Hand-over note after the visit to a small maker of survey aircraft

They sell mapping and inspection aircraft through dealers. For next season they want a hand-launched flying wing UAV with an electric propeller, 120 a year. The users are surveyors and farm advisers who work alone. One person throws it, and it lands on its belly on grass or stubble.

What they need:
- 2.7 hours in still air at about 70 km/h, with the camera only and the large battery.
- Up to 500 g of payload in a box of up to 65 × 65 × 45 mm, changed in the field without tools. A shorter flight on the small battery is accepted with the full payload.
- Take-off mass of 2.5 kg at most, everything included. Their pilots' permits stop there.
- Span of 1.25 m at most. Taken apart, it goes into the dealers' case, 850 × 500 × 300 mm inside.
- Flights from −20 to +40 °C.
- A dealer or user changes a damaged wing within ten minutes with a hexagon key, and without soldering.

What it must take:
- Their 14.4 V packs: 14 Ah, 148 × 68 × 39 mm, 790 g; and 10.5 Ah, 111 × 68 × 39 mm, 595 g.
- A 19 × 19 mm camera with M2 side screws, looking forward.
- A video transmitter with M2 holes on a 20 mm square, and a flight controller with M3 holes on a 30.5 mm square. Other electronics change from project to project.

Money: they want to make the airframe for about €900, without battery and electronics. They will put at most €5,000 into tooling, because dealers ask for changes every season. How and where the pieces are made is open.

---

## Energy and loads

The large pack holds 14.4 V × 14 Ah = 202 Wh. Over 2.7 h that allows 74 W. If half of it reaches the air at 70 km/h (19.4 m/s), drag may be 74 × 0.5 / 19.4 = 1.9 N. At about 2.2 kg that asks for a glide ratio of 11, so the skin must be smooth and nothing may hang out that can lie inside.

I design for these cases:
- Pull-up of 4 g at 2.5 kg: 98 N of lift, 27 N of it on each outer wing.
- Throw of 5 g: the 790 g pack pushes aft with 39 N.
- Landing of 10 g: 245 N on the belly, 78 N forward from the pack, 49 N down from the payload.

Axes: x sideways, y aft from the nose tip, z up from the chord plane.

## Propeller behind, battery in front

| Place | For | Against |
|---|---|---|
| Nose | motor mass helps the balance | the disc turns before the camera and meets the ground first |
| Tail | clear view, partly shielded by the body | the pack must go far forward |

I take the tail. The large pack is centred at y = 208, which puts the balance point near 332, an estimated 25 mm ahead of the neutral point. Battery stops with four settings, 8 mm apart, trim this: one step moves it 790 × 8 / 2,188 = 2.9 mm. The payload bay is centred at y = 340, so payload changes shift the balance little.

## Where the wing comes apart

| Joint | Result in the case |
|---|---|
| Centre line | halves of 565 × 700 mm; wider than 500, and the cut runs through the bay |
| Body side, 125 mm out | two panels side by side take 880 mm; too long for one layer |
| 198 mm out | panels take 734 × 431 mm, the body 419 mm across its tongues |

The third wins. The span is 1,130 mm. Curled-up winglets give yaw stability without a separate fin.

## Two tubes through the body

Short joiners on each side would put the wings' bending into a nylon body that is open on top. Tubes that run through let the two sides cancel inside the tube.

The main tube is carbon, 10 × 8 × 740 mm. If it works alone, it carries 27 N × 355 mm plus about 22 N × 90 mm from half the body: 11.6 N·m. Over a section modulus of 58 mm³ that is 200 MPa; carbon tubes with lengthwise fibres bear 600 MPa or more. Aluminium of the same size weighs 56 g against 32 g. A 6 × 4 × 600 mm tube, 85 mm further aft, fixes the incidence.

Nylon shrinks in frost and carbon hardly does: 746 mm × 0.00011 × 40 K = 3.3 mm. The tubes therefore have 3 mm of play at each end, and the wings still close. Two M3 screws hold each wing.

## Shells without moulds

At perhaps €2,000 a mould, eight large foam shells would need €16,000, over three times the tooling limit. Filament printing leaves supports inside hollow wings. Laser-sintered PA12 needs neither, and a dealer's change costs only a new file. Its price is mass: 0.72 m² of skin at 0.8 mm is about 580 g before ribs. Ribs are 1 mm thick with lightening slots, and bonded walls are 1.2 mm.

The arming plug, the folding propeller and the small pack's spacer add 21 g, which would take the heaviest case to 2,504 g. A window in the battery tray, under the pad, and aluminium standoffs instead of brass ones save 7 g. Beside the window the tray keeps 60 mm of its width, and between its frames the pack bends it in a landing with 78 N × 80 mm / 8 = 780 N·mm. Over 90 mm³ that is 9 MPa; birch plywood bears over 30 MPa along its face grain, which must run fore and aft.

| Pieces | Material | Process |
|---|---|---|
| Body, stubs, wings, winglets, elevons, nose, nose panel, hatches, servo covers, arming grip | PA12 | sintered, painted |
| Battery stops, latch bolts | PA12 | sintered |
| Root ribs, battery tray, avionics plate | plywood | laser-cut |
| Horns | aluminium 5052-H32 | laser-cut, hole reamed |
| Latch knobs | aluminium 7075-T6 | turned, anodised |
| Pushrods, latch springs | stainless steel 304 | threaded wire, coiled wire |
| Firewall | phenolic laminate | drilled and routed |
| Grip pad | foam | laser-cut |
| Small pack's spacer | foam | cut with a hot wire |
| Power board | FR4 | etched, assembled |
| Spars, hinges, clevises, motor, servos | – | bought |

The body is sintered in five sections and bonded. Each of the two seams across the body has one round peg seat and one slot, because the distance between pegs scatters more than two round seats allow.

## Throwing it and landing it

Two finger pockets run from y = 313.5 to 348 at their roofs, on either side of the balance point. The propeller passes the throwing hand, so the flight controller keeps the motor off until 0.3 s after its accelerometers have felt a forward push of over 1.5 g end. Thrown at 8 m/s, the aircraft is then 2.4 m away. Without any lift it would have sunk by 9.81 × 0.3² / 2 = 0.44 m and be falling at 9.81 × 0.3 = 2.9 m/s, so it loses more height before the motor has brought it up to speed; this delay has to be tested. At 8 m/s it needs a lift coefficient of 24.5 / (39 × 0.36) = 1.7, and such a wing gives about 1: it flies only from 10.5 m/s. The height lost until then must be worked out before release; if it is too much, delay or mass must come down. The belly slides on a strip 32 mm wide and 1.5 mm thick. A keel and a 2 mm frame at y = 312, solid under the bay, back it: 245 N / (32 × 2 mm²) = 3.8 MPa in the frame. A skid under each wing reaches about 4 mm below the horn and touches the ground before it.

## Torque at each axis

| Axis | Needed | Available |
|---|---|---|
| Propeller, 7 × 5 inch | 0.17 N·m at 18,000 rpm | 0.17 rated; 0.22 at the 35 A limit |
| Elevon, 265 × 53 mm | 0.10 N·m | 0.16 rated; 0.33 peak, at mid-travel |

The elevon's need is 383 Pa (90 km/h) × 0.265 × 0.053 × 0.053 m³ × 0.35. A 12 g servo gives 0.12 N·m on a 10.5 mm arm, and the 14 mm horn raises that by a third. Pins with e9 shoulders in H7 holes leave at most 0.05 mm each: 0.1 / 14 = 0.4° of free play, plus the servo's own.

The motor gives about 13 N of thrust, 0.53 of the heaviest weight. Its two bearings and four M3 screws carry that easily. It sits on a 4 mm phenolic firewall, which keeps its heat from the nylon.

## Bay, hatches, leads

Two hatches latch toward one bridge. With the pack out, the payload goes in through the front one and aft into a fenced bay, 74 × 73.8 mm and 50 mm high, with a strap.

Air enters at the nose grille, passes transmitter, pack and speed controller, and leaves by the rear hatch and the motor. Seen from above, the power board lies between the two tubes with 2.5 mm to each. The pack's leads follow the left wall. The satellite receiver with its compass sits in the right stub, away from them. Each servo lead runs through a 12 mm tube to a plug at the wing root.

The battery plug lies under a hatch, and with it alone the propeller would be live from the moment the pack is connected. An arming plug on the power board therefore closes the motor's supply. Its grip stands about 9 mm out of the rear hatch, 158 mm ahead of the propeller, and costs 230 Pa × 0.00014 m² × 1.2 = 0.04 N of drag. It is drawn before that hatch is opened. The pack's plug would fit its socket too. Both arming parts are red, but colour doesn't prevent a mix-up: before release they need a connector of another shape.

## Assembly and repair

1. Peg and bond the three body sections, then slide the avionics plate in through the nose opening.
2. Push the waxed tubes through and bond the stubs on over them, so that all sleeves set in line.
3. Fit battery tray, stops and motor.
4. Start each wing on the tubes, mate its servo plug when the gap is under 60 mm, push the wing home and fit its screws.
5. Fit nose, payload, battery and hatches. The propeller comes last, and the arming plug goes in only just before the throw.

To change a wing, undo two screws, draw the panel out by about 50 mm, pull one plug and slide the panel off.

## Check against the note

| Target | Verdict |
|---|---|
| 2.7 h at 70 km/h | to be tested; needs a glide ratio of 11 and, as the electronics take 8 W, 37 / 66 = 56% from motor and propeller; both must be worked out first |
| 500 g payload | hangs on the 2.5 kg below; by estimate with the 595 g pack only, for about 1.8 h; the large pack leaves 300 g |
| Box 65 × 65 × 45 mm, no tools | met, with the pack taken out first, if the battery stops stay fully forward for both packs (balance point 329 to 337); moving a stop takes a screwdriver |
| 2.5 kg | by estimate 2,188 + 300 = 2,488 g with the large pack, and 2,188 − 195 + 4 + 500 = 2,497 g with the small one and its spacer; anything more must come off ribs and plywood, as the 0.8 mm skin is about as thin as sintering allows; to be weighed |
| Span 1.25 m | met, 1,130 mm |
| Case | met; longest piece 740 mm, tubes drawn out; body and panels in two layers, about 111 + 82 = 193 mm high |
| −20 to +40 °C | tube play suffices at −20 °C; the rest to be tested; whether a frozen pack holds 12 V at the launch's 28 A must be calculated beforehand |
| Wing change in ten minutes | to be tested |
| Throw by one person | open until the height lost is known |
| Landing on grass or stubble | 3.8 MPa in the frame, of about 45 for PA12; not shown that stubble spares the 0.8 mm skin beside the strip; if it doesn't, the strip must be wider |
| Given packs and electronics | met: camera seat 19.3 mm wide, holes on 20 and 30.5 mm squares, 148 mm between the stops; the small pack flies with a foam spacer |
| €900, €5,000 tooling | not costed; prices for 120 sets a year, sintered pieces first, are needed before release; served by sintered shells, laser-cut flat pieces and bought tubes, hinges and servos |

Weak spots that stay open:
- I aim at 2,000 g without payload. The pieces add up to an estimated 2,188 g.
- Set fully forward, the small pack leaves 37 mm to the rear stop. If it slid there in the throw, the balance point would move aft by 595 × 37 / 2,497 = 9 mm. A foam block, 38 × 68 × 39 mm and about 4 g, fills the gap. It is squeezed in by 1 mm, and the rear strap grips its front 6 mm; one goes into each case. A pack of half the large one's size makes the aircraft tail-heavy and needs ballast.
- Nothing turns the propeller level for landing, and a rigid blade that stopped upright would reach 40 mm below the belly. The propeller therefore folds: when the speed controller brakes it, the wind lays the blades back. If the motor still runs at touch-down, they can strike, so the flight controller must be set to stop it earlier. The propeller must be rated for 1,500 rpm/V × 16.8 V = 25,200 rpm, the most the motor can reach on a full pack, and its thrust has to be measured.
- Motor and controls share one pack. The speed controller sheds the motor at 12 V to save the controls.
- There is no stop button. Drawing the arming plug cuts the motor's supply from outside, and pulling the battery plug under the hatch isolates everything. While both are in, the propeller is live; the buyer has yet to be asked whether that will do.

The model that follows shows the aircraft with the large pack and the propeller's blades spread. The small pack's spacer then stays in the case, and the delayed start is a setting, so neither is drawn.

design.py (build123d, millimetres) builds the pieces and their assembly, and ends with product, the parts list, where each made piece names the folder of its shop programs. Its other words: bodies: what moves as one, the first standing still; joins: how the copies of a body hold; joints: a tree, each at 0 in the pose drawn; stops: copies that meet at the end of a range; loops: pins that close a linkage; springs: their two ends; cables: drawn only; order: each copy with the way it comes from, and how far; show: about six seconds of the product at work; stands: false if it is held, hung or bolted down; yearly: how many are made in a year; spec: the ratings, loads, sizes and flows of such a product; drives: what moves each axis; tools: tool points with their payload; balances: it walks, flies, swims or balances. Part 1 of 3:

FILE: design.py
import math
from functools import cache

from build123d import *

# Airframe pieces are drawn about the nose tip: x along the span, y aft, z up from the chord plane. Right and left are as seen from the front.
FLYING_HEIGHT = 56.5
WALL, RIB, FACE = 0.8, 1.0, 1.2  # skin, inner ribs, bonded end walls
RIB_LAND, BOND_LAND = 3.5, 6.5  # left between skin and lightening slots, in ribs and in the stubs' bonded walls
FIT, LEAD_IN = 0.4, 0.5  # play of sintered fits, which scatter by 0.3; chamfer at their mouths

# Wing
JOINT_X, JOINT_Y = 198, 269  # leading edge at the wing joint
WINGLET_X, TIP_X = 480, 500
SWEEP = 27.5
ROOT_CHORD, TIP_CHORD = 305, 235
ROOT_TWIST, TIP_TWIST = -7, 3  # height of the trailing edge: 2 degrees of washout
EDGE = 0.5  # half thickness of the trailing edge
STATIONS = (0.1, 0.3, 0.55, 0.8)  # shares of the chord at which heights are given
S5020_ABOVE, S5020_BELOW = (5.2, 6.7, 4.6, 1.5), (1.7, 1.7, 1.8, 1.5)  # per cent of the chord
# Control rows of the winglet: x, z, leading edge, chord, height of the trailing edge, thickness as a share of the wing's section.
WINGLET_ROWS = [(525, 4, 449, 229, 3, 0.9), (546, 15, 481, 208, 2, 0.85), (563, 37, 550, 146, 0, 0.7), (563, 59, 596, 104, -2, 0.7)]
WING_RIBS = (248, 298, 402)
WINGLET_PEGS = ((455, 6), (565, 3.5))  # y, z

# Control rows of the blended body: x, leading edge, trailing edge, its height, its half thickness, heights above and below the chord.
BODY_ROWS = [
    (0, -2, 590, 0, 21, (39, 58, 52, 32), (32, 49, 44, 27)),
    (25, 4, 590, 0, 20, (36, 55, 51, 32), (30, 46, 42, 26)),
    (48, 18, 574, -1, 5, (32, 50, 47, 29), (27, 39, 36, 22)),
    (66, 48, 557, -2, EDGE, (28, 44, 42, 25), (23, 31, 29, 18)),
    (77, 97, 550, -4, EDGE, (25, 38, 37, 22), (20, 24, 23, 15)),
    (92, 147, 548, -5, EDGE, (22, 33, 31, 18), (16, 18, 18, 12)),
    (114, 187, 550, -7, EDGE, (19, 28, 25, 14), (12, 13, 13, 10)),
    (138, 217, 555, -8, EDGE, (17, 24, 20, 10), (9, 9, 9, 7)),
    (160, 242, 562, -8, EDGE, (16, 22, 17, 7), (7, 7, 7, 6)),
]
NOSE_Y, TAIL_Y, TAIL_WALL = 90, 576, 3
FRONT_SPLIT, REAR_SPLIT, STUB_X = 250, 378, 125  # bonded seams of the body's five sections; both spars lie in the tail section
TRAY_Z, PLATE_Z, PLY = -30, -18, 3  # undersides of the battery tray and the avionics plate
MAIN_SPAR = (385, 5, 10, 8, 740, 48)  # y, z, outside, inside, length, half the open bay between its sleeves
REAR_SPAR = (470, -1, 6, 4, 600, 46)
SPAR_END_PLAY, SPAR_STOP = 3, 2  # at each end, so that the wings close on their root ribs in frost, where nylon shrinks and carbon doesn't; the sleeve's end wall
BRIDGE_Y, MID_FRAME_Y = 312, 170
LANDING_FRAME = 2  # thickness of the frame under the bridge, where the belly touches down
# Payload bay at the balance point, loaded through the battery hatch and strapped through the rear one
BAY_WIDTH, BAY_Y, BAY_Z, BAY_HEIGHT, BAY_FENCE = 74, (303, REAR_SPLIT - FACE), -20, 50, 9
BAY_STRAP_Y, BAY_EYE = 350, 3  # the strap passes under an eye in each side fence
BAY_WINDOW, BAY_WINDOW_YS = (24, 12), (326, 368)
GRIP_X, GRIP_Y, GRIP_RAMP = (35, 57), (BRIDGE_Y + 1.5, 348), 32  # finger pockets for the launch; their rear slopes out and scoops no soil
# Frames by their y: the bay's half width, floor and roof; lightening holes as x, z and two radii
FRAMES = {
    MID_FRAME_Y: (48, TRAY_Z, 34, [(68, 3, 13, 19), (17, -38, 12, 4)]),
    FRONT_SPLIT: (48, TRAY_Z, 40, [(72, 6, 14, 24), (110, 4, 8, 12), (19, -38, 12, 4)]),
    BRIDGE_Y: (48, BAY_Z, 42, [(73, 5, 15, 19), (108, 5, 10, 13)]),
    REAR_SPLIT: (46, BAY_Z + BAY_FENCE, 36, [(68, 21, 14, 6), (72, -12, 16, 7), (106, -8, 12, 4)]),
    REAR_SPAR[0]: (46, PLATE_Z, 18, [(64, 12, 11, 4), (68, -11, 15, 3)]),
}
SECTION_PEGS, STUB_PEG = ((94, 5), (98, 17)), (232, 3)  # x, z and y, z; the spars locate the stubs, and this peg their leading edges
PEG, SECTION_PEG, PEG_LENGTH = 4, 6, 5
PEG_SLOT, SEAT_WALL = 0.5, 1.5  # one seat of each pair is drawn out so far each way, as the pegs' distance scatters by up to 0.6; its boss beyond the peg
KEEL, KEEL_DEPTHS = 1.4, (11, 5)  # rib along the belly: its depth in the front and the tail; between them it reaches the floors
SOLE, SOLE_WIDTH, SOLE_Y = 1.5, 32, (190, 420)  # thicker skin where the belly slides

# Wing joint
ROOT_RIB = 1.5
ROOT_SLOTS = ((0.23, 0.08), (0.46, 0.005), (0.73, 0.03))  # lightening slots behind the root ribs
WING_SCREW_X, WING_SCREW_SEAT = 204, 8.5
WING_SCREW_HOLE, WING_SCREW_RECESS, WING_SCREW_SLOT = 3.7, 6.4, 0.5  # drawn out to each side for glue lines, paint and scatter
WING_SCREW_YS = (289, 425)  # the rear one
TONGUE_WIDTH, TONGUE_Z, TONGUE_END = 9, (-2, 4), 209.5
DUCT_Y, DUCT_Z, DUCT, DUCT_END = 440, 0, 12, Vector(312, 458, 4)  # tube from the root to the servo bay; the servo's plug passes through it
SHELF, SHELF_SIZE, SHELF_WINDOW = (183, 338, 2), (26, 24), (26, 12)  # for a receiver in each stub, far from the pack, its leads and the spars

# Elevon and its linkage, in the hinge's frame: x along the hinge, y aft, z up
ELEVON_X, ELEVON_GAP, HINGE_GAP, ELEVON_BEVEL = 230, 1.2, 1, 35
HINGE_ROOT, HINGE_TIP, HINGE_TILT = Vector(ELEVON_X, 528, -5), Vector(WINGLET_X - 2, 600, 2), -0.85
HINGE_XS, LEAF, KNUCKLE, HINGE_PIN = (28, 100, 226), (16, 14, 0.8), (2.6, 6), 0.8  # pinned hinges: each leaf's width, length and thickness; the middle knuckle
LEAF_HOLES, LEAF_SEAT = (8, 8, 2.4), 12  # keying holes: pitch, distance from the pin, diameter; depth of the seats, which are open at both ends
LINK_X, SERVO_Y, ARM, HORN, LEVER = 125, -72, 10.5, 14, 2
HORN_FOOT, HORN_EYE = (5, 22, 0.5), 2.4  # from y, to y, up to z; radius round the pin
SERVO_THICK, SERVO_LUGS, SERVO_LUG_Z = 12, (-20, 8), (-13, -11)
COVER_X, COVER_Y, COVER_Z, COVER, COVER_EDGE = (62, 140), (-104, -42), -4.8, 1.2, 5
SERVO_Z = COVER_Z + COVER + SERVO_THICK / 2
SERVO_HEIGHT, SERVO_SOCKET, SERVO_PLUG, SERVO_PLUG_DEPTH = 30, (10.4, 4, 12), (8, 2.7, 14), 7
SERVO_LEAD = (LINK_X - SERVO_HEIGHT, SERVO_Y - 10, 0)  # where the lead leaves the servo
ROD, ROD_LENGTH, ROD_THREAD, CLEVIS_LENGTH, CLEVIS_WIDTH = 2, 52, 8, 16, 5.8
PIN_HOLE, PIN_PLAY = 2, 0.03  # horn and servo arm are reamed H7 for the pins' e9 shoulders, which keeps the elevon's free play under 1 degree
CLEVIS_SLOT, PIN_SHOULDER, PIN_THREAD = LEVER + 0.2, (PIN_HOLE - PIN_PLAY, 4), (1.6, 1.8)
SERVO_TRAVEL = 45
# A skid in line with the airflow, just inboard of each horn and 4 deeper: x of its sides, y of its toe, sole and heel, z of its sole
SKID_X, SKID_Y, SKID_Z = (343, 346), (520, 548, 557), -22.5

# Nose
NOSE_SCREWS, NOSE_SCREW_SEAT = ((42.5, 32), (40.5, -27)), 81  # x, z; y under the heads
NOSE_SCREW_HOLE = 3.6  # ISO 273 coarse for M3: the pegs locate the nose, and the screws only clamp it
NOSE_WINDOW, NOSE_PEG_X, NOSE_LINK_X, BULKHEAD = (92, 40), 66, -55, 1.5
LINK_WIDTH, LINK_HEIGHT, LINK_LENGTH, LINK_ROOM = 12, 5, 10, 2  # the nose's plug, on a slack lead, and its room all round
PANEL_Z, PANEL_Y = 11.5, 57
PANEL_SCREWS, PANEL_SEAT = ((24.5, 16), (55.5, 50.5)), 13.3
GRILLE_SLOTS, GRILLE_PITCH, GRILLE_SLOT = 15, 3.3, 1.7
GRILLE_DEPTH = 2.5  # of its bars
GRILLE_FRONT, GRILLE_REAR = (15.5, 10.5), (24.5, 50)  # half width, y
ANTENNA_FOOT, ANTENNA_LEAN = (28, 54, 32), 27
ANTENNA_STEM, ANTENNA_NECK, ANTENNA_HEAD, ANTENNA_ROOT = 2.2, 11, (10, 15), 8
LENS, LENS_HOLE, CAMERA, CAMERA_Y, CAMERA_SCREW_Y = 14, 16, 19, (12, 26), 17
CAMERA_PLAY, CHEEK, KEY_SLOT = 0.3, 2, (3, 8)
VTX_Y, VTX_Z, VTX_HOLES = 43, -12, 20

# Hatches
HATCH_FRONT, HATCH_SIDE = 105, ((30, 121), (45, 155), (56, 292))
REAR_HATCH = ((42, 332), (38, 512))  # half width and y at each end
HATCH, LEDGE, LEDGE_THICK = 1.2, 3.5, 1.5
OUTLET_Y, OUTLET_SLOTS, OUTLET_PITCH, OUTLET_SLOT = 472, 8, 6, (3.5, 46)
LATCHES = (Location((0, 273, 55.9), (-3.6, 0, 0)), Location((0, 351, 48.7), (-6.3, 0, 180)))  # on the skin, y toward the bridge
TONGUES = (Location((0, HATCH_FRONT, 49), (10.3, 0, 180)), Location((0, REAR_HATCH[1][1], 26.8), (-7, 0, 0)))
BOLT_WIDTH, BOLT_Y, BOLT_Z, LATCH_TRAVEL = 8, (-6, 19), (-10, -3.5), 5  # catches 3.5 deep
BOLT_RAMP, BOLT_RAMP_ANGLE, BOLT_PLAY = 4.5, 65, 0.3  # the lead-in's length and its angle to the slide, free up to a friction of 0.6; play on each side
BOLT_TAPER, BOLT_LAND, BOLT_NOSE = (2.8, 1), 0.8, 6  # the top's taper finds the keeper of a hatch that stands 1 proud; the nose hangs below the guide
SPRING_D, SPRING_WIRE, SPRING_COILS, SPRING_FITTED, SPRING_FREE, SPRING_POCKET = 4.6, 0.4, 8, 16, 22, 2
KNOB_SHANK, KNOB_COLLAR, KNOB_NECK, KNOB_HEAD, KNOB_STUD = 4, 6, 3.6, 5, 5
KNOB_STEPS = (0.3, 1.5, 4.5, 6)  # heights of collar and head above the skin
KNOB_RELIEF = (2.2, 1.5)

# Propulsion
# The firewall is a laminate, which keeps the motor's heat from the nylon. Air leaves through its vents and the motor's windings.
FIREWALL, FIREWALL_SCREWS, FIREWALL_WINDOW = (64, 36, 13, 4), (48, 22), (24, 11, 11, 2.5)  # the leads pass the right window: x, width, height, corner
FIREWALL_HOLE, FIREWALL_BORE = 3.4, 8  # for M3; round the shaft's end
MOTOR_D, MOTOR_CIRCLE, MOTOR_LENGTH, MOTOR_BASE = 34, 19, 23, 4  # a 2807 has four M3 on a bolt circle of 19
MOTOR_VENTS, MOTOR_OUTLET, MOTOR_LEAD_PITCH = (11.5, 6), 18, 2.8  # radius and diameter of the vents; the leads leave the base's rim at this radius
BULLET_Z, BULLET_XS, BULLET = 3.5, (-5, 0, 5), (3.5, 7)  # on the speed controller
PROPELLER_ANGLE, HUB = 38, (13, 8)
BLADE_PIVOT = 12  # radius of the pins on which the blades fold aft
BLADE = ((BLADE_PIVOT, 8, 42), (32, 11.5, 32), (60, 8, 19), (89, 4.5, 13))  # radius, chord, angle

# Equipment
BATTERY, BATTERY_Y = (68, 148, 39), 208  # puts the balance point at y = 332, 25 ahead of the neutral point
PAD = (40, 114, 3)  # lies clear of both stops at every setting
STOP_LENGTH, STOP_THICK, STOP_REACH, STOP_STEPS = 36, 3, 16, (-8, 0, 8, 16)  # both stops: from the wall's back to the screws, and how far aft they can be set
FRONT_STOP, REAR_STOP = (40, 36, BATTERY_Y - BATTERY[1] / 2), (90, 18, BATTERY_Y + BATTERY[1] / 2 + STOP_THICK)  # width, height, y of the wall's back
STOP_TOE = BULKHEAD  # the front stop's toe is flat so far, and passes under the bulkhead's bar at the foremost setting
STOP_SILL = (8, 2)  # stiffens the rear stop's wall, and lies under the pack: length, height
TRAY_Y, TRAY_WIDTH, TRAY_HOLE = (110, 301), 90, 3.6
TRAY_SCREWS = ((14, FRONT_STOP[2] - STOP_REACH), (40, REAR_STOP[2] - STOP_REACH))
STRAP_YS, STRAP_WIDTH, STRAP = (BATTERY_Y - 27, BATTERY_Y + 27), 16, 1.5  # a third pair of slots between them serves shorter packs
PLATE_SIDE, PLATE_SCREWS = ((44, 381), (44, 468), (34, 503)), ((28, 386), (12, REAR_SPAR[0]))
BOARD, BOARD_AT, BOARD_HOLES = (48, 72, 1.6), (-20, 428.5), (40, 64)  # turned so that its inlet faces the pack
STANDOFF, NUT_M3 = 8, 2.4
XT60_AT, XT60_PITCH, ESC_PADS_AT = (7, 27), 7.2, (7, 6)  # on the power board
ARMING_AT, ARMING_GRIP, ARMING_OPENING = (-8, -12.5), 27, (18, 10.2, 2)  # on the power board; length of the grip, which stands 9 out of the rear hatch; its opening there
BOARD_SOCKETS = {"J3": (8, -12.5, 24.5), "J4": (3, -19, 9), "J5": (3, -19, 16), "J6": (4, -18, 2), "J7": (2, -20, -6)}  # ways, x, y
CONTROLLER_AT, CONTROLLER_HOLES, DAMPER = (25, 414), 30.5, (2, 1.6, 2)
CONTROLLER_SOCKETS = ((8, 0, -14), (8, 0, -7), (4, -6, 0), (3, 6, 0))  # power board, satellite receiver, control receiver, speed controller
ESC, ESC_AT = (25, 50, 9), (-8, 489)  # lies across the bay, under the air outlet
RECEIVER, RECEIVER_WIRE, GPS = (22, 13, 5), 31, (22, 22, 8)


# The skin: one smooth surface through aerofoil sections, from the centre line to the winglet's tip.
def aerofoil_row(x, z, front, chord, twist, share=1):
    return (x, z, front, front + chord, twist, EDGE, *(h * chord * share / 100 for h in S5020_ABOVE + S5020_BELOW))


def wing_row(x):
    f = (x - JOINT_X) / (TIP_X - JOINT_X)
    front = JOINT_Y + (x - JOINT_X) * math.tan(math.radians(SWEEP))
    return aerofoil_row(x, 0, front, ROOT_CHORD + (TIP_CHORD - ROOT_CHORD) * f, ROOT_TWIST + (TIP_TWIST - ROOT_TWIST) * f)


def body_net():
    half = [(x, 0, *edges, *above, *below) for x, *edges, above, below in BODY_ROWS] + [wing_row(x) for x in range(178, 227, 16)]
    return [(-row[0], *row[1:]) for row in half[:0:-1]] + half


def panel_net():
    return [wing_row(JOINT_X - 10 + k * (WINGLET_X - JOINT_X + 20)) for k in (-1, 0, 1, 2)]


def winglet_net():
    rows = [wing_row(WINGLET_X + k * (TIP_X - WINGLET_X)) for k in (-1, 0, 1)] + [aerofoil_row(*row) for row in WINGLET_ROWS]
    return rows + [tuple(2 * b - a for a, b in zip(*rows[-2:]))]


NETS = {"body": body_net(), "panel": panel_net(), "winglet": winglet_net()}


@cache
def row_at(net, t):
    """The section at t, 0 to 1, on the cubic B-spline of the control rows."""
    rows = NETS[net]
    k = min(max(int(t * (len(rows) - 3)), 0), len(rows) - 4)
    u = t * (len(rows) - 3) - k
    weights = ((1 - u) ** 3, 3 * u**3 - 6 * u**2 + 4, 3 * u * (1 + u - u**2) + 1, u**3)
    return [sum(w * v for w, v in zip(weights, column)) / 6 for column in zip(*rows[k:k + 4])]


def crossing(function, low, high):
    """Where a rising function passes zero."""
    for _ in range(30):
        middle = (low + high) / 2
        low, high = (low, middle) if function(middle) > 0 else (middle, high)
    return low


def station(net, x):
    return crossing(lambda t: row_at(net, t)[0] - x, 0, 1)


@cache
def span_way(net, t):
    a, b = row_at(net, t - 1e-5), row_at(net, t + 1e-5)
    return Vector(b[0] - a[0], 0, b[1] - a[1]).normalized()


def skin_point(net, t, q):
    """q runs round the section: -1 under the trailing edge, 0 at the leading edge, 1 on top of the trailing edge."""
    x, z, front, rear, twist, edge, *heights = row_at(net, t)
    s = q * q
    height = twist * s + edge * q * s
    for at, above, below in zip(STATIONS, heights[:4], heights[4:]):
        weight = math.prod((s - other) / (at - other) for other in STATIONS if other != at) * (1 - s) / (1 - at)
        height += weight * ((above - below) / 2 * s / at + ((above + below) / 2 - edge * at**1.5) * q / math.sqrt(at))
    way = span_way(net, t)
    return Vector(x - way.Z * height, front + (rear - front) * s, z + way.X * height)


def section(net, t, depth=0):
    """The outline at t, or the one that lies depth inside the skin and ends where the two walls come together."""
    end = crossing(lambda q: 2 * depth + 1 - (skin_point(net, t, q) - skin_point(net, t, -q)).length, 0.6, 0.99) if depth else 1
    marks = (0.02, 0.045, 0.08, 0.13, 0.2, 0.29, 0.39, 0.5, 0.61, 0.72, 0.82, 0.9, 0.95, 0.98, 1)
    marks = [-m for m in marks[::-1]] + [0, *marks]
    points, way = [], span_way(net, t)
    for q in (m * end for m in marks):
        point = skin_point(net, t, q)
        if depth:
            along = skin_point(net, t + 1e-4, q) - skin_point(net, t - 1e-4, q)
            inward = (skin_point(net, t, q + 1e-4) - point).cross(along).normalized() * depth
            point += inward - along * (inward.dot(way) / along.dot(way))
        points.append(point)
    return Wire([Edge.make_spline(points, parameters=marks), Edge.make_line(points[-1], points[0])])


@cache
def skin(net, depth=0):
    """The solid inside the outer surface, or inside a wall of that depth."""
    count = {"body": 66, "panel": 1, "winglet": 15}[net]
    first, last = (0.012, 0.8) if net == "winglet" and depth else (0, 1)
    return Solid.make_loft([section(net, first + (last - first) * k / count, depth) for k in range(count + 1)], ruled=net == "panel")


# Places
def facing(origin, way, x_way=None):
    return Plane(origin, x_dir=x_way, z_dir=way).location


def flip(v):
    v = Vector(v)
    return Vector(-v.X, v.Y, v.Z)


def left(place):
    """The same place on the other side, for a piece that is symmetric about its own XZ plane."""
    plane = Plane(place)
    return facing(flip(plane.origin), flip(plane.z_dir), flip(plane.x_dir))


def both(*places):
    return [*places, *map(left, places)]


def pairs(points):
    return [(side * x, *rest) for side in (1, -1) for x, *rest in points]


def corners(width, length, y=0):
    return pairs([(width / 2, y - length / 2), (width / 2, y + length / 2)])


def quarters(radius, first):
    return [tuple(Vector(radius, 0).rotate(Axis.Z, first + 90 * k))[:2] for k in range(4)]


MOTOR_SCREWS = quarters(MOTOR_CIRCLE / 2, 45)
HINGE_WAY = (HINGE_TIP - HINGE_ROOT).normalized()
HINGE = facing(HINGE_ROOT, HINGE_WAY.cross(Vector(0, 0, 1).cross(HINGE_WAY)), HINGE_WAY) * Rot(HINGE_TILT, 0, 0)
ANTENNA = Location(ANTENNA_FOOT, (0, ANTENNA_LEAN, 0))
COVER_SCREWS = [(x, y) for x in (COVER_X[0] + COVER_EDGE, COVER_X[1] - COVER_EDGE) for y in (COVER_Y[0] + COVER_EDGE, COVER_Y[1] - COVER_EDGE)]
STUB_END, PANEL_ROOT = JOINT_X - ROOT_RIB, JOINT_X + ROOT_RIB
SPRING_Z, SPRING_END = sum(BOLT_Z) / 2, BOLT_Y[0] + SPRING_POCKET - SPRING_FITTED
FORE, AFT, OUT, IN, UP, DOWN = (0, -1, 0), (0, 1, 0), (1, 0, 0), (-1, 0, 0), (0, 0, 1), (0, 0, -1)
ON_FLOOR = (Align.CENTER, Align.CENTER, Align.MIN)
FAR = 100  # beyond the skin


# Features
def block(xs, ys, zs=(-FAR, FAR), mode=Mode.ADD):
    with Locations(tuple(sum(ends) / 2 for ends in (xs, ys, zs))):
        Box(*(abs(b - a) for a, b in (xs, ys, zs)), mode=mode)


def about(middle, size):
    return (middle - size / 2, middle + size / 2)


def rod(start, way, length, d, mode=Mode.ADD):
    with Locations(facing(start, way)):
        Cylinder(d / 2, length, align=ON_FLOOR, mode=mode)


def bore(start, way, length, d, mode=Mode.ADD):
    """A hole with a lead-in at its mouth."""
    rod(start, way, length, d, mode)
    with Locations(facing(start, way) * Pos(0, 0, -0.1)):
        Cone(d / 2 + LEAD_IN + 0.1, d / 2 - 0.1, LEAD_IN + 0.2, align=ON_FLOOR, mode=mode)


def peg(start, way, d=PEG):
    with Locations(facing(start, way)):
        rod((0, 0, -LEAD_IN), UP, PEG_LENGTH, d)
        with Locations((0, 0, PEG_LENGTH - LEAD_IN)):
            Cone(d / 2, d / 2 - LEAD_IN, LEAD_IN, align=ON_FLOOR)


def oblong(start, along, way, length, d, taper=0):
    """A rod that is drawn out to both sides."""
    with BuildSketch(Plane(start, x_dir=along, z_dir=way)) as outline:
        SlotCenterToCenter(2 * PEG_SLOT, d)
    extrude(outline.sketch, amount=length, taper=taper)


def peg_seats(places, way, length, peg_d):
    """For a pair of pegs: the first seat is round and locates; the second, a slot in line with it, only keeps the piece from turning. Both have a lead-in."""
    (first, second), d = map(Vector, places), peg_d + FIT
    bore(first, way, length, d)
    oblong(second, second - first, way, length, d)
    oblong(second - Vector(way) * 0.1, second - first, way, LEAD_IN + 0.2, d + 2 * (LEAD_IN + 0.1), taper=45)


def seat_bosses(places, way, peg_d):
    (first, second), d = map(Vector, places), peg_d + 2 * SEAT_WALL
    rod(first, way, PEG_LENGTH, d)
    oblong(second, second - first, way, PEG_LENGTH, d)


def frame(y, start, thick):
    """A frame across the body, with the bay and its lightening holes."""
    half, floor, roof, holes = FRAMES[y]
    with BuildSketch(Plane.XZ.offset(-start)) as web:
        Rectangle(2 * JOINT_X, 2 * FAR)
        with Locations((0, (floor + roof) / 2)):
            RectangleRounded(2 * half, roof - floor, 2, mode=Mode.SUBTRACT)
        for x, z, wide, high in pairs(holes):
            with Locations((x, z)):
                Ellipse(wide, high, mode=Mode.SUBTRACT)
    extrude(web.sketch, amount=thick, dir=AFT)


def rib(net, x, thick, slots, land=RIB_LAND):
    """A rib along the chord; slots: the middle and the length of each lightening slot, as shares of the chord."""
    t = station(net, x)
    front, rear = row_at(net, t)[2:4]
    with BuildSketch(Plane.YZ.offset(x)) as web:
        with Locations(((front + rear) / 2, 0)):
            Rectangle(rear - front + 20, 2 * FAR)
        for middle, length in slots:
            with BuildSketch(mode=Mode.SUBTRACT):
                for share in (middle - length / 2, middle + length / 2):
                    top, bottom = (skin_point(net, t, side * math.sqrt(share)) for side in (1, -1))
                    with Locations((top.Y, (top.Z + bottom.Z) / 2)):
                        Circle((top.Z - bottom.Z) / 2 - land)
                make_hull()
    extrude(web.sketch, amount=thick)


def zone(xs, ys, zs=(-FAR, FAR)):
    return Solid.make_box(*(b - a for a, b in (xs, ys, zs)), Plane((xs[0], ys[0], zs[0])))


def hollowed(net, structure, *limits):
    """The skin between limits in x, y and z, hollow but for the structure inside it."""
    room = skin(net, WALL) & zone(*((a - 0.3, b + 0.3) for a, b in limits))
    return (skin(net) & zone(*limits)) - (room - structure)


# Hatches and their seats
def hatch_prism(which, grow):
    with BuildSketch(Plane.XY.offset(10)) as plan:
        with BuildLine():
            if which == 0:
                nose = ThreePointArc(pairs(HATCH_SIDE)[3], (0, HATCH_FRONT), HATCH_SIDE[0])
                shoulder = TangentArc(*HATCH_SIDE[:2], tangent=nose % 1)
                side = TangentArc(*HATCH_SIDE[1:], tangent=shoulder % 1)
                mirror([shoulder, side], Plane.YZ)
                Line(*pairs(HATCH_SIDE[2:]))
            else:
                Polyline(*REAR_HATCH, *pairs(REAR_HATCH)[:1:-1], close=True)
        make_face()
        fillet(plan.vertices() if which else plan.vertices().group_by(Axis.Y)[-1], 8 if which else 4)
        if grow:
            offset(amount=grow)
    return Solid.extrude(plan.sketch.face(), (0, 0, FAR))


def lowered(depth):
    return Pos(0, 0, -depth) * skin("body")


@cache
def hatch_rim(which):
    """The ledge that a hatch lies on, with the keepers for its bolt and its tongue."""
    with BuildPart() as rim:
        add(hatch_prism(which, 2.5) - lowered(HATCH + 0.1 + LEDGE_THICK))
        with Locations(LATCHES[which]):
            block(about(0, BOLT_WIDTH + 5), (14, BOLT_Y[1] + 4), (BOLT_Z[1] + BOLT_PLAY, 2))
        with Locations(TONGUES[which]):
            block((-9, 9), (-6, 3.5), (BOLT_Z[1] + BOLT_PLAY, 2))
    return rim.part


@cache
def hatch_recess(which):
    middle, slope = Vector(BOLT_Y[1] - LEDGE + 0.6, BOLT_Z[1] + 1.6), Vector(1.5, 0).rotate(Axis.Z, BOLT_RAMP_ANGLE)
    with BuildPart() as lead_in:  # the keeper's edge is bevelled to suit the bolt's ramp
        with BuildSketch(Plane(LATCHES[which] * Plane.YZ.location)):
            Polygon(middle - slope, middle + slope, middle + (-3, 1.2), align=None)
        extrude(amount=BOLT_WIDTH / 2 + 1, both=True)
    return (hatch_prism(which, FIT) - lowered(HATCH + 0.1)) + hatch_prism(which, -LEDGE) + lead_in.part


def hatch(which):
    half = BOLT_WIDTH / 2 + BOLT_PLAY
    with BuildPart() as part:
        add((skin("body") & hatch_prism(which, 0)) - lowered(HATCH))
        with BuildSketch(Plane(TONGUES[which] * Plane.YZ.location)):  # tongue, sloped so that the hatch swings in
            Polygon((-12, -0.7), (-12, -6.2), (-5.5, -6.2), (-0.5, BOLT_Z[1] - 1.6), (-0.5, BOLT_Z[1]), (-5.5, -4.6), (-5.5, -0.7), align=None)
        extrude(amount=6, both=True)
        with Locations(LATCHES[which]):
            block((-half - 1.5, half + 1.5), (SPRING_END - 1.5, 14.3), (BOLT_Z[0] - 1.8, -0.7))
            block((-half, half), (SPRING_END + SPRING_POCKET, 16), (BOLT_Z[0] - BOLT_PLAY, BOLT_Z[1] + BOLT_PLAY), Mode.SUBTRACT)
            block((-half, half), (BOLT_Y[1] - BOLT_NOSE - LATCH_TRAVEL - FIT, 16), (-FAR, BOLT_Z[0]), Mode.SUBTRACT)  # way of the bolt's nose
            rod((0, SPRING_END, SPRING_Z), AFT, SPRING_POCKET, SPRING_D + FIT, Mode.SUBTRACT)
        with BuildSketch(Plane(LATCHES[which])):
            with Locations((0, -LATCH_TRAVEL / 2)):
                SlotOverall(LATCH_TRAVEL + KNOB_SHANK, KNOB_SHANK + 2 * BOLT_PLAY, rotation=90)
        extrude(amount=5, both=True, mode=Mode.SUBTRACT)
        if which == 1:
            with BuildSketch():  # outlet of the cooling air
                with Locations((0, OUTLET_Y)), GridLocations(OUTLET_PITCH, 0, OUTLET_SLOTS, 1):
                    SlotOverall(OUTLET_SLOT[1], OUTLET_SLOT[0], rotation=90)
                with Locations((BOARD_AT[0] - ARMING_AT[0], BOARD_AT[1] - ARMING_AT[1])):  # the arming plug passes here
                    RectangleRounded(*ARMING_OPENING)
            extrude(amount=FAR, mode=Mode.SUBTRACT)
    return part.part


def make_front_hatch():
    return hatch(0)


def make_rear_hatch():
    return hatch(1)


def make_latch_bolt():
    (back, tip), (bottom, top), (taper, drop) = BOLT_Y, BOLT_Z, BOLT_TAPER
    land = top - drop - BOLT_LAND
    toe = land - BOLT_RAMP * math.tan(math.radians(BOLT_RAMP_ANGLE))
    with BuildPart() as part:
        with BuildSketch(Plane.YZ):
            Polygon((back, bottom), (tip - BOLT_NOSE, bottom), (tip - BOLT_NOSE, toe), (tip - BOLT_RAMP, toe), (tip, land), (tip, top - drop), (tip - taper, top), (back, top), align=None)
        extrude(amount=BOLT_WIDTH / 2, both=True)
        rod((0, back, SPRING_Z), AFT, SPRING_POCKET, SPRING_D + FIT, Mode.SUBTRACT)
        rod((0, 0, top), DOWN, top - bottom, 4, Mode.SUBTRACT)  # M3 heat-set insert
    return part.part


def knob_profile():
    """Radius and height along the knob, from the stud's tip to the top of the head."""
    seat, tip, (low, collar, neck, top) = BOLT_Z[1], BOLT_Z[1] - KNOB_STUD, KNOB_STEPS
    relief, groove = KNOB_RELIEF[0] / 2, seat - KNOB_RELIEF[1]
    return [(1.1, tip), (1.5, tip + 0.4), (1.5, groove), (relief, groove), (relief, seat), (KNOB_SHANK / 2, seat), (KNOB_SHANK / 2, low), (KNOB_COLLAR / 2, low),
            (KNOB_COLLAR / 2, collar), (KNOB_NECK / 2, collar), (KNOB_NECK / 2, neck), (KNOB_HEAD / 2, neck), (KNOB_HEAD / 2, top)]


def turned(profile):
    with BuildPart() as part:
        with BuildSketch(Plane.XZ):
            Polygon(*profile, align=None)
        revolve(axis=Axis.Z)
    return part.part


def make_latch_knob():
    profile = knob_profile()
    return turned([(0, profile[0][1]), *profile, (0, profile[-1][1])])


def tube(outside, inside, length):
    with BuildPart() as part:
        with BuildSketch():
            Circle(outside / 2)
            Circle(inside / 2, mode=Mode.SUBTRACT)
        extrude(amount=length)
    return part.part


def make_latch_spring():
    return tube(SPRING_D, SPRING_D - 2 * SPRING_WIRE, SPRING_FITTED)


# Nose
def nose_bulkhead(start, thick):
    with BuildSketch(Plane.XZ.offset(-start)) as web:
        Rectangle(2 * FAR, 2 * FAR)
        RectangleRounded(*NOSE_WINDOW, 6, mode=Mode.SUBTRACT)
        with Locations((0, 32), (0, -28)):
            SlotOverall(52, 10, mode=Mode.SUBTRACT)
    extrude(web.sketch, amount=thick, dir=AFT)


def nose_link(length, grow):
    block(about(NOSE_LINK_X, LINK_HEIGHT + grow), (NOSE_Y, NOSE_Y + length), about(0, LINK_WIDTH + grow))


def make_nose():
    cheek = (CAMERA + CAMERA_PLAY) / 2
    with BuildPart() as structure:
        nose_bulkhead(NOSE_Y - FACE, FACE)
        for x, z in pairs(NOSE_SCREWS):
            rod((x, NOSE_Y, z), FORE, NOSE_Y - (PANEL_Y + 0.5 if z > 0 else 44), 8.8)
        with BuildSketch(Plane.XY.offset(PANEL_Z + 1)):  # flange under the panel
            Rectangle(2 * FAR, 2 * (PANEL_Y + 2))
            Polygon((17, 13), (19, 22), (34, 26), (48, 44), (48, 70), (-48, 70), (-48, 44), (-34, 26), (-19, 22), (-17, 13), align=None, mode=Mode.SUBTRACT)
        extrude(amount=-2.5)
        for x, y in pairs(PANEL_SCREWS):
            rod((x, y, PANEL_Z), DOWN, 7, 7)
        for side in (1, -1):
            block((side * cheek, side * (cheek + CHEEK)), (0, CAMERA_Y[1] - 2), (-FAR, 5))
        block((-cheek, cheek), (CAMERA_Y[0], CAMERA_Y[1] - 2), (-cheek - FACE, -cheek))
        for x, y in corners(VTX_HOLES, VTX_HOLES, VTX_Y):
            rod((x, y, VTX_Z), DOWN, 30, 6.5)
    with BuildPart() as cuts:
        block((-FAR, FAR), (-10, PANEL_Y), (PANEL_Z, FAR))
        rod((0, -5, 0), AFT, CAMERA_Y[0] + 5, LENS_HOLE)
        block((NOSE_LINK_X - LINK_HEIGHT / 2 - LINK_ROOM, 0), (NOSE_Y - 2, NOSE_Y + 1), about(0, LINK_WIDTH + 2 * LINK_ROOM))  # room for the plug
        for x, z in pairs(NOSE_SCREWS):
            rod((x, NOSE_SCREW_SEAT, z), FORE, 40, 6.2)
            rod((x, NOSE_SCREW_SEAT, z), AFT, 20, NOSE_SCREW_HOLE)
        for x, y in pairs(PANEL_SCREWS):
            rod((x, y, PANEL_Z), DOWN, 5.5, 3.5)  # M2.5 heat-set inserts
        for x, y in corners(VTX_HOLES, VTX_HOLES, VTX_Y):
            rod((x, y, VTX_Z), DOWN, 6, 3)  # M2 heat-set inserts
        rod((-20, CAMERA_SCREW_Y, 0), OUT, 40, 2.2)  # seat for a 19 x 19 camera with M2 side screws
        for side in (1, -1):
            with BuildSketch(Plane.YZ.offset(side * 30)):
                with Locations((CAMERA_SCREW_Y, 0)):
                    SlotOverall(KEY_SLOT[1], KEY_SLOT[0], rotation=90)
            extrude(amount=side * 30)
    with BuildPart() as part:
        add(hollowed("body", structure.part, (-FAR, FAR), (-5, NOSE_Y)))
        add(cuts.part, mode=Mode.SUBTRACT)
        for side in (1, -1):
            peg((side * NOSE_PEG_X, NOSE_Y, 0), AFT)
    return part.part


def make_nose_panel():
    with BuildPart() as structure:
        add(zone(about(0, 2 * GRILLE_REAR[0] + 4), (0, PANEL_Y + 1), (0, FAR)) - lowered(GRILLE_DEPTH))
        for x, y in pairs(PANEL_SCREWS):
            rod((x, y, PANEL_Z - 1), UP, 30, 7.6)
        with Locations(both(ANTENNA)):
            rod((0, 0, -ANTENNA_ROOT), UP, 12, 5)
    with BuildPart() as cuts:
        with BuildSketch():
            with GridLocations(GRILLE_PITCH, 0, GRILLE_SLOTS, 1):
                Rectangle(GRILLE_SLOT, 2 * FAR)
            Polygon(GRILLE_FRONT, GRILLE_REAR, *pairs([GRILLE_FRONT, GRILLE_REAR])[:1:-1], align=None, mode=Mode.INTERSECT)
        extrude(amount=FAR)
        for x, y in pairs(PANEL_SCREWS):
            rod((x, y, PANEL_SEAT), UP, 30, 5.1)
            rod((x, y, PANEL_SEAT), DOWN, 5, 2.8)
        with Locations(both(ANTENNA)):
            rod((0, 0, -ANTENNA_ROOT - 1), UP, 15, ANTENNA_STEM + FIT)
    with BuildPart() as part:
        add(hollowed("body", structure.part, (-FAR, FAR), (-5, PANEL_Y - FIT), (PANEL_Z, FAR)))
        add(cuts.part, mode=Mode.SUBTRACT)
    return part.part


# Centre body
def posts(points, top, web=0):
    """web: the length of a rib that braces the post fore and aft."""
    for x, y in points:
        rod((x, y, top), DOWN, 40, 7)
        if web:
            block(about(x, FACE), about(y, web), (top - 40, top))


def pilots(points, top):
    for x, y in points:
        rod((x, y, top), DOWN, 7.7, 2.3)  # for 2.9 tapping screws


def sleeve_d(spar):
    return spar[2] + FIT + 2 * RIB


def stub_wall(x):
    """One of the two walls on which a stub is bonded to the body."""
    rib("body", x, FACE + 0.5, ((0.23, 0.04), (0.41, 0.005), (0.83, 0.03)), BOND_LAND)


def belly(width, ys, depth):
    """What lies within that depth above the belly."""
    return zone(about(0, width), ys, (-FAR, PLATE_Z - 0.5)) - lowered(-depth)


def finger_pockets(wall):
    """The pockets' room, or with a wall round it."""
    (front, rear), roof, depth = GRIP_Y, BAY_Z - FACE, 30
    with BuildSketch(Plane.YZ) as side:
        Polygon((front, roof), (front, roof - depth), (rear + depth / math.tan(math.radians(GRIP_RAMP)), roof - depth), (rear, roof), align=None)
        fillet(side.vertices().group_by(Axis.Y)[-1], 4)
        if wall:
            offset(amount=wall)
    for start in (GRIP_X[0] - wall, -GRIP_X[1] - wall):
        extrude(Pos(start, 0, 0) * side.sketch, amount=GRIP_X[1] - GRIP_X[0] + 2 * wall, dir=OUT)


def payload_bay():
    """A floor with a fence all round; the frame behind it is the rear fence."""
    half, front, top = BAY_WIDTH / 2, BAY_Y[0] - FACE, BAY_Z + BAY_FENCE
    with BuildPart() as bay:
        block(about(0, BAY_WIDTH + 2 * FACE), (front, REAR_SPLIT), (BAY_Z - FACE, top))
        block(about(0, BAY_WIDTH + 2 * BAY_EYE), about(BAY_STRAP_Y, STRAP_WIDTH + 8), (BAY_Z - FACE, top))
        block((-half, half), BAY_Y, (BAY_Z, FAR), Mode.SUBTRACT)
        block((-FAR, FAR), about(BAY_STRAP_Y, STRAP_WIDTH + 1), (BAY_Z, BAY_Z + STRAP + 1), Mode.SUBTRACT)
        with BuildSketch(Plane.XY.offset(BAY_Z)):
            with Locations(pairs([(half / 2, y) for y in BAY_WINDOW_YS])):
                RectangleRounded(*BAY_WINDOW, 5)
        extrude(amount=-FACE, mode=Mode.SUBTRACT)
    return bay.part


def body_section(ys, structure, cuts, hatches):
    """A length of the body between the stubs."""
    with BuildPart() as holes:
        for side in (1, -1):
            rod((side * STUB_X, DUCT_Y, DUCT_Z), (-side, 0, 0), 3, DUCT + 2)
            bore((side * STUB_X, *STUB_PEG), (-side, 0, 0), PEG_LENGTH + 1, PEG + 2 * FIT)
            for spar in (MAIN_SPAR, REAR_SPAR):
                bore((side * spar[5], *spar[:2]), (side, 0, 0), STUB_X, spar[2] + FIT)
        add(cuts)
    with BuildPart() as inside:
        stub_wall(STUB_X - FACE)
        rod((STUB_X, *STUB_PEG), IN, PEG_LENGTH, PEG + 3.5)
        for spar in (MAIN_SPAR, REAR_SPAR):
            rod((spar[5], *spar[:2]), OUT, STUB_X, sleeve_d(spar))
        mirror(about=Plane.YZ)
        add([structure, belly(SOLE_WIDTH, SOLE_Y, SOLE), *map(hatch_rim, hatches)])
    return hollowed("body", inside.part, (-STUB_X, STUB_X), ys) - [holes.part, *map(hatch_recess, hatches)]


def make_body_front():
    seats = [(x, FRONT_SPLIT, z) for x, z in pairs(SECTION_PEGS[:1])]
    with BuildPart() as structure:
        nose_bulkhead(NOSE_Y - 1, BULKHEAD + 1)
        nose_link(LINK_LENGTH - 2, 3)
        for x, z in pairs(NOSE_SCREWS):
            rod((x, NOSE_Y, z), AFT, 9, 8.4)
        frame(MID_FRAME_Y, MID_FRAME_Y - RIB / 2, RIB)
        frame(FRONT_SPLIT, FRONT_SPLIT - FACE, FACE + 1)
        seat_bosses(seats, FORE, SECTION_PEG)
        posts(pairs(TRAY_SCREWS[:1]), TRAY_Z, 26)
        add(belly(KEEL, (TRAY_SCREWS[0][1], FRONT_SPLIT), KEEL_DEPTHS[0]))
    with BuildPart() as cuts:
        nose_link(LINK_LENGTH, FIT)
        for x, z in pairs(NOSE_SCREWS):
            rod((x, NOSE_Y, z), AFT, 7.5, 4)  # M3 heat-set inserts
        peg_seats(pairs([(NOSE_PEG_X, NOSE_Y, 0)]), AFT, 3, PEG)
        peg_seats(seats, FORE, PEG_LENGTH + 1, SECTION_PEG)
        pilots(pairs(TRAY_SCREWS[:1]), TRAY_Z)
    with BuildPart() as part:
        add(body_section((NOSE_Y, FRONT_SPLIT), structure.part, cuts.part, [0]))
    return part.part


def make_body_middle():
    with BuildPart() as structure:
        frame(FRONT_SPLIT, FRONT_SPLIT - 1, FACE + 1)
        frame(BRIDGE_Y, BRIDGE_Y - LANDING_FRAME / 2, LANDING_FRAME)
        frame(REAR_SPLIT, REAR_SPLIT - FACE, FACE + 1)
        for end, y, way in zip(SECTION_PEGS, (FRONT_SPLIT, REAR_SPLIT), (AFT, FORE)):
            for x, z in pairs([end]):
                rod((x, y, z), way, 3, 2 * SECTION_PEG + 2)  # pads behind the pegs
        posts(pairs(TRAY_SCREWS[1:]), TRAY_Z, 26)
        block(about(0, KEEL), (FRONT_SPLIT, BAY_Y[0]), (-FAR, TRAY_Z))
        block(about(0, KEEL), (BAY_Y[0], REAR_SPLIT), (-FAR, BAY_Z - FACE / 2))
        add(payload_bay())
        finger_pockets(FACE)
    with BuildPart() as cuts:
        pilots(pairs(TRAY_SCREWS[1:]), TRAY_Z)
        finger_pockets(0)
    with BuildPart() as pegs:
        for end, y, way in zip(SECTION_PEGS, (FRONT_SPLIT, REAR_SPLIT), (FORE, AFT)):
            for x, z in pairs([end]):
                peg((x, y, z), way, SECTION_PEG)
    with BuildPart() as part:
        add(body_section((FRONT_SPLIT, REAR_SPLIT), structure.part, cuts.part, [0, 1]))
        add(pegs.part)
    return part.part


def make_body_tail():
    seats = [(x, REAR_SPLIT, z) for x, z in pairs(SECTION_PEGS[1:])]
    with BuildPart() as structure:
        frame(REAR_SPLIT, REAR_SPLIT - 1, FACE + 1)
        frame(REAR_SPAR[0], REAR_SPAR[0] - RIB / 2, RIB)
        seat_bosses(seats, AFT, SECTION_PEG)
        block((-FAR, FAR), (TAIL_Y - TAIL_WALL, TAIL_Y + 20))
        for x, z in corners(*FIREWALL_SCREWS):
            rod((x, TAIL_Y, z), FORE, 8, 8)
        posts(pairs(PLATE_SCREWS), PLATE_Z)
        add(belly(KEEL, (REAR_SPLIT, TAIL_Y), KEEL_DEPTHS[1]))
    with BuildPart() as cuts:
        peg_seats(seats, AFT, PEG_LENGTH + 1, SECTION_PEG)
        with BuildSketch(Plane.XZ.offset(-TAIL_Y)):  # room for the motor's screws, leads and cooling air
            RectangleRounded(MOTOR_CIRCLE + 14, MOTOR_CIRCLE + 11, 4)
            RectangleRounded(2 * FIREWALL_WINDOW[0] + FIREWALL_WINDOW[1], *FIREWALL_WINDOW[2:])
        extrude(amount=TAIL_WALL + 1)
        for x, z in corners(*FIREWALL_SCREWS):
            rod((x, TAIL_Y, z), FORE, 6.5, 4)  # M3 heat-set inserts
        pilots(pairs(PLATE_SCREWS), PLATE_Z)
    with BuildPart() as part:
        add(body_section((REAR_SPLIT, TAIL_Y), structure.part, cuts.part, [1]))
    return part.part


@cache
def make_stub_right():
    with BuildPart() as structure:
        stub_wall(STUB_X - 0.5)
        rib("body", STUB_END - FACE, FACE + 1, ROOT_SLOTS)
        for spar in (MAIN_SPAR, REAR_SPAR):
            rod((STUB_X - 1, *spar[:2]), OUT, FAR, sleeve_d(spar))
            block((STUB_X - 1, JOINT_X), about(spar[0], RIB))
        for y in WING_SCREW_YS:
            block((STUB_END - 5, JOINT_X), about(y, TONGUE_WIDTH + 2))
        block((JOINT_X - SERVO_SOCKET[2] + 2, JOINT_X), about(DUCT_Y, SERVO_SOCKET[0] + 3), about(DUCT_Z, SERVO_SOCKET[1] + 3))
        x, y, z = SHELF
        block((x - SHELF_SIZE[0] / 2, JOINT_X), about(y, SHELF_SIZE[1]), (z - FACE, z))
        block((x - SHELF_SIZE[0] / 2, JOINT_X), about(y, FACE), (-FAR, z))
    with BuildPart() as fittings:
        for y in WING_SCREW_YS:
            block((STUB_END - 1, TONGUE_END), about(y, TONGUE_WIDTH), TONGUE_Z)
        chamfer(fittings.faces().group_by(Axis.X)[-1].edges(), 0.8)
        for spar in (MAIN_SPAR, REAR_SPAR):
            rod((STUB_END - 1, *spar[:2]), OUT, ROOT_RIB + 1 - FIT, sleeve_d(spar))
        peg((STUB_X, *STUB_PEG), IN)
    with BuildPart() as cuts:
        for spar in (MAIN_SPAR, REAR_SPAR):
            bore((JOINT_X - FIT, *spar[:2]), IN, FAR, spar[2] + FIT)
        for y in WING_SCREW_YS:
            rod((WING_SCREW_X, y, -10), UP, 20, 4)  # M3 heat-set inserts
        block((JOINT_X - SERVO_SOCKET[2], JOINT_X), about(DUCT_Y, SERVO_SOCKET[0] + FIT), about(DUCT_Z + FIT / 2, SERVO_SOCKET[1] + FIT))
        rod((STUB_X, DUCT_Y, DUCT_Z), OUT, 3, DUCT + 2)
    with BuildPart() as part:
        add(hollowed("body", structure.part, (STUB_X, STUB_END), (0, TAIL_Y)))
        add(fittings.part)
        add(cuts.part, mode=Mode.SUBTRACT)
    return part.part


def mirrored(piece, plane=Plane.YZ):
    with BuildPart() as part:
        add(piece.mirror(plane))
    return part.part


def make_stub_left():
    return mirrored(make_stub_right())


def make_root_rib():
    marks = (0.05, 0.11, 0.17, 0.25, 0.33, 0.42, 0.5, 0.59, 0.67, 0.76, 0.84, 0.92, 1)
    points = [tuple(skin_point("panel", station("panel", JOINT_X), q))[1:] for q in (*(-m for m in marks[::-1]), 0, *marks)]
    with BuildPart() as part:
        with BuildSketch(Plane.YZ) as web:
            with BuildLine():
                for k in range(0, len(points) - 1, 2):
                    ThreePointArc(points[k:k + 3])
                Line(points[-1], points[0])
            make_face()
            for spar in (MAIN_SPAR, REAR_SPAR):
                with Locations(spar[:2]):
                    Circle((sleeve_d(spar) + FIT) / 2, mode=Mode.SUBTRACT)
            with Locations([(y, sum(TONGUE_Z) / 2) for y in WING_SCREW_YS]):
                Rectangle(TONGUE_WIDTH + 2 * FIT, TONGUE_Z[1] - TONGUE_Z[0] + 2 * FIT, mode=Mode.SUBTRACT)
            with Locations((DUCT_Y, DUCT_Z)):
                Circle(DUCT / 2, mode=Mode.SUBTRACT)
            with Locations((SHELF[1], SHELF[2] + GPS[2] / 2)):
                RectangleRounded(*SHELF_WINDOW, 2, mode=Mode.SUBTRACT)
        extrude(amount=ROOT_RIB, dir=OUT)
    return part.part


# Wing
def behind_hinge(y, x):
    """All that lies aft of y and outboard of x in the hinge's frame."""
    return HINGE * zone((x, 3 * FAR), (y, FAR), (-40, 40))


def leaf_slots(side):
    """Slots for the hinges' leaves, with a flared mouth round the knuckle. Epoxy is pressed in from below, and sets to pins through the leaves' holes."""
    half, mouth, (pitch, hole_y, _) = (LEAF[2] + FIT) / 2, (KNUCKLE[0] + FIT) / 2, LEAF_HOLES
    flank = [(0, mouth), (side * (mouth + 0.2), mouth), (side * 2 * mouth, half), (side * (LEAF[1] + 1), half)]
    for x in HINGE_XS:
        with BuildSketch(Plane(HINGE * Plane.YZ.offset(x).location)) as slot:
            Polygon(*flank, *((y, -z) for y, z in flank[::-1]), align=None)
        extrude(slot.sketch, amount=LEAF[0] / 2 + FIT, both=True)
        with Locations(HINGE):
            for hole_x in about(x, pitch):
                rod((hole_x, side * hole_y, half + 1), DOWN, 10, 2)


def skid():
    (toe, sole, heel), root = SKID_Y, -4
    with BuildSketch(Plane.YZ.offset(SKID_X[0])) as side:
        Polygon((toe, root), (toe, root - 2), (sole, SKID_Z), (heel, SKID_Z), (heel, root), align=None)
        fillet(side.vertices().group_by(Axis.Y)[0], 3)
    extrude(side.sketch, amount=SKID_X[1] - SKID_X[0], dir=OUT)


def duct(d, past):
    """The servo lead's tube; its axis meets the plug's at the plug's middle."""
    middle = Vector(JOINT_X + SERVO_PLUG_DEPTH / 2, DUCT_Y, DUCT_Z)
    way = (DUCT_END - middle).normalized()
    rod(middle - way * 6, way, (DUCT_END - middle).length + 6 + past, d)


def cover_outline(z, grow):
    with BuildSketch(Plane.XY.offset(z)) as plan:
        with Locations((sum(COVER_X) / 2, sum(COVER_Y) / 2)):
            RectangleRounded(COVER_X[1] - COVER_X[0] + 2 * grow, COVER_Y[1] - COVER_Y[0] + 2 * grow, COVER_EDGE + grow)
    return plan.sketch

@cache
def make_wing_right():
    ledge, seats = COVER_Z + COVER, [(WINGLET_X, y, z) for y, z in WINGLET_PEGS]
    with BuildPart() as structure:
        rib("panel", PANEL_ROOT - 1, FACE + 1, ROOT_SLOTS)
        rib("panel", WING_RIBS[0], RIB, ((0.16, 0.08), (0.42, 0.03), (0.69, 0.02)))
        rib("panel", WING_RIBS[1], RIB, ((0.11, 0.05), (0.34, 0.04), (0.65, 0.05)))
        rib("panel", WING_RIBS[2], RIB, ((0.17, 0.1), (0.5, 0.16)))
        rib("panel", WINGLET_X - FACE, FACE + 1, ((0.27, 0.005), (0.47, 0.1)))
        for spar in (MAIN_SPAR, REAR_SPAR):
            end = spar[4] / 2 + SPAR_END_PLAY + SPAR_STOP
            rod((JOINT_X, *spar[:2]), OUT, end - JOINT_X, sleeve_d(spar))
            block((JOINT_X, end), about(spar[0], RIB))
        with BuildSketch():  # swept web that carries the bending on to the tip
            SlotCenterPoint(((WING_RIBS[1] + TIP_X) / 2, 457), (TIP_X, 507), RIB)
        extrude(amount=FAR, both=True)
        for y in WING_SCREW_YS:
            block((JOINT_X, TONGUE_END + 2), about(y, TONGUE_WIDTH + 3))
        duct(DUCT + 2 * RIB, 0)
        block(about(sum(SKID_X) / 2, SKID_X[1] - SKID_X[0] + FIT), (SKID_Y[0] - 3, SKID_Y[2] + 5))  # rib that ties the skid to both skins and the hinge wall
        seat_bosses(seats, IN, PEG)
        add(behind_hinge(-HINGE_GAP - FACE, -FACE))
        extrude(HINGE * cover_outline(ledge + LEDGE_THICK, 2), amount=-10)
        with Locations(HINGE):
            for x in HINGE_XS:
                block(about(x, LEAF[0] + 3), (-LEAF_SEAT, 0), (-FAR, 2.6))
            for x, y in COVER_SCREWS:
                rod((x, y, ledge - 5), UP, 40, 6)
    with BuildPart() as bay:
        extrude(cover_outline(ledge, FIT), amount=-10)
        extrude(cover_outline(ledge - 1, -2), amount=LEDGE_THICK + 2)
        for x, y in COVER_SCREWS:
            with Locations((x, y, ledge)):
                Box(2 * COVER_EDGE - 1, 2 * COVER_EDGE - 1, 10, align=ON_FLOOR, mode=Mode.SUBTRACT)
            rod((x, y, ledge), UP, 6.5, 1.7)  # for 2.2 tapping screws
    with BuildPart() as cuts:
        for spar in (MAIN_SPAR, REAR_SPAR):
            bore((JOINT_X + FIT, *spar[:2]), OUT, spar[4] / 2 + SPAR_END_PLAY - FIT - JOINT_X, spar[2] + FIT)
            rod((JOINT_X, *spar[:2]), OUT, spar[4] / 2 + SPAR_END_PLAY + SPAR_STOP + FIT - JOINT_X, spar[3])
        for y in WING_SCREW_YS:
            block((JOINT_X, TONGUE_END + 0.5), about(y, TONGUE_WIDTH + 2 * FIT), (TONGUE_Z[0] - FIT, TONGUE_Z[1]))
            for d, depth in ((WING_SCREW_RECESS, 20), (WING_SCREW_HOLE, -6)):
                with BuildSketch(Plane.XY.offset(WING_SCREW_SEAT)):
                    with Locations((WING_SCREW_X, y)):
                        SlotCenterToCenter(2 * WING_SCREW_SLOT, d)
                extrude(amount=depth)
        duct(DUCT, 1)
        peg_seats(seats, IN, PEG_LENGTH + 1, PEG)
        add([behind_hinge(-HINGE_GAP, 0), HINGE * bay.part])
        leaf_slots(-1)
    with BuildPart() as part:
        add(hollowed("panel", structure.part, (PANEL_ROOT, WINGLET_X), (0, 8 * FAR)))
        for spar in (MAIN_SPAR, REAR_SPAR):
            rod((JOINT_X + FIT, *spar[:2]), OUT, ROOT_RIB, sleeve_d(spar))
        skid()
        add(cuts.part, mode=Mode.SUBTRACT)
    return part.part


def make_wing_left():
    return mirrored(make_wing_right())


@cache
def make_winglet_right():
    with BuildPart() as part:
        add(skin("winglet"))
        add(skin("winglet", WALL), mode=Mode.SUBTRACT)
        with BuildSketch(Plane.YZ.offset(WINGLET_X)):  # ways out for the powder
            with Locations((485, 6.5), (525, 6)):
                SlotOverall(28, 10)
        extrude(amount=3, both=True, mode=Mode.SUBTRACT)
        for y, z in WINGLET_PEGS:
            peg((WINGLET_X, y, z), IN)
    return part.part


def make_winglet_left():
    return mirrored(make_winglet_right())


def elevon_plan(inset):
    """The elevon's room, with its nose bevelled on both sides."""
    rise, land = 12, 1.2
    nose = HINGE_GAP + inset
    shoulder = nose + (rise - land) * math.tan(math.radians(ELEVON_BEVEL))
    with BuildPart() as part:
        with BuildSketch(Plane.YZ.offset(ELEVON_GAP + inset)):
            Polygon((nose, land), (nose, -land), (shoulder, -rise), (FAR, -rise), (FAR, rise), (shoulder, rise), align=None)
        extrude(amount=3 * FAR, dir=OUT)
    return (HINGE * part.part) & zone((JOINT_X, WINGLET_X - ELEVON_GAP - inset), (0, 8 * FAR))


@cache
def make_elevon_right():
    with BuildPart() as structure:
        with Locations(HINGE):
            for x in HINGE_XS:
                block(about(x, LEAF[0] + 3), (0, LEAF_SEAT))
            block(about(LINK_X, LEVER + 4), (0, HORN_FOOT[1] + 2))
    with BuildPart() as cuts:
        leaf_slots(1)
        with Locations(HINGE):
            block(about(LINK_X, LEVER + FIT), (HORN_FOOT[0] - FIT / 2, HORN_FOOT[1] + FIT / 2), (-10, HORN_FOOT[2]))
            for x in (-5, 245):  # ways out for the powder
                rod((x, 8, 0), OUT, 18, 4.2)
            for x in (64, 175):
                rod((x, -1, 0), AFT, 6, 4.2)
    with BuildPart() as part:
        add(skin("panel") & elevon_plan(0))
        add((skin("panel", WALL) & elevon_plan(FACE)) - structure.part, mode=Mode.SUBTRACT)
        add(cuts.part, mode=Mode.SUBTRACT)
    return part.part


def make_elevon_left():
    return mirrored(make_elevon_right())


def make_horn():
    front, rear, top = HORN_FOOT
    with BuildPart() as part:
        with BuildSketch(Plane.XZ):
            Polygon((front, top), (front, -4.5), (rear, -3.5), (rear, top), align=None)
            with Locations((0, -HORN)):
                Circle(HORN_EYE)
            with BuildLine():
                flanks = []
                for foot, side in ((Vector(front, -4.5), 1), (Vector(rear, -3.5), -1)):
                    way = foot - Vector(0, -HORN)
                    flanks += [foot, Vector(0, -HORN) + way.normalized().rotate(Axis.Z, side * math.degrees(math.acos(HORN_EYE / way.length))) * HORN_EYE]
                Polyline(*flanks[:2], *flanks[:1:-1], close=True)
            make_face()
            with Locations((0, -HORN)):
                Circle(PIN_HOLE / 2, mode=Mode.SUBTRACT)
        extrude(amount=LEVER / 2, both=True)
    return part.part


@cache
def make_servo_cover_right():
    top = COVER_Z + COVER
    with BuildPart() as part:
        extrude(cover_outline(COVER_Z, 0), amount=COVER)
        for lug, way in zip(SERVO_LUGS, (-1, 1)):
            y, face = SERVO_Y + lug, LINK_X + SERVO_LUG_Z[0]
            block((face - 7, face), (y - way * 2.3, y + way * 3), (top, SERVO_Z + 4))
            rod((face, y, SERVO_Z), IN, 7, 1.7, Mode.SUBTRACT)
        with BuildSketch(Plane.XY.offset(COVER_Z)):
            with Locations((LINK_X + 0.8, SERVO_Y + 7)):
                RectangleRounded(CLEVIS_WIDTH + 3.5, 39, 2)
            with Locations(COVER_SCREWS):
                Circle(1.3)
        extrude(amount=COVER, mode=Mode.SUBTRACT)
    return part.part


def make_servo_cover_left():
    return mirrored(make_servo_cover_right(), Plane.XZ)


def make_pushrod():
    with BuildPart() as part:
        Cylinder(ROD / 2, ROD_LENGTH, align=ON_FLOOR)
    return part.part
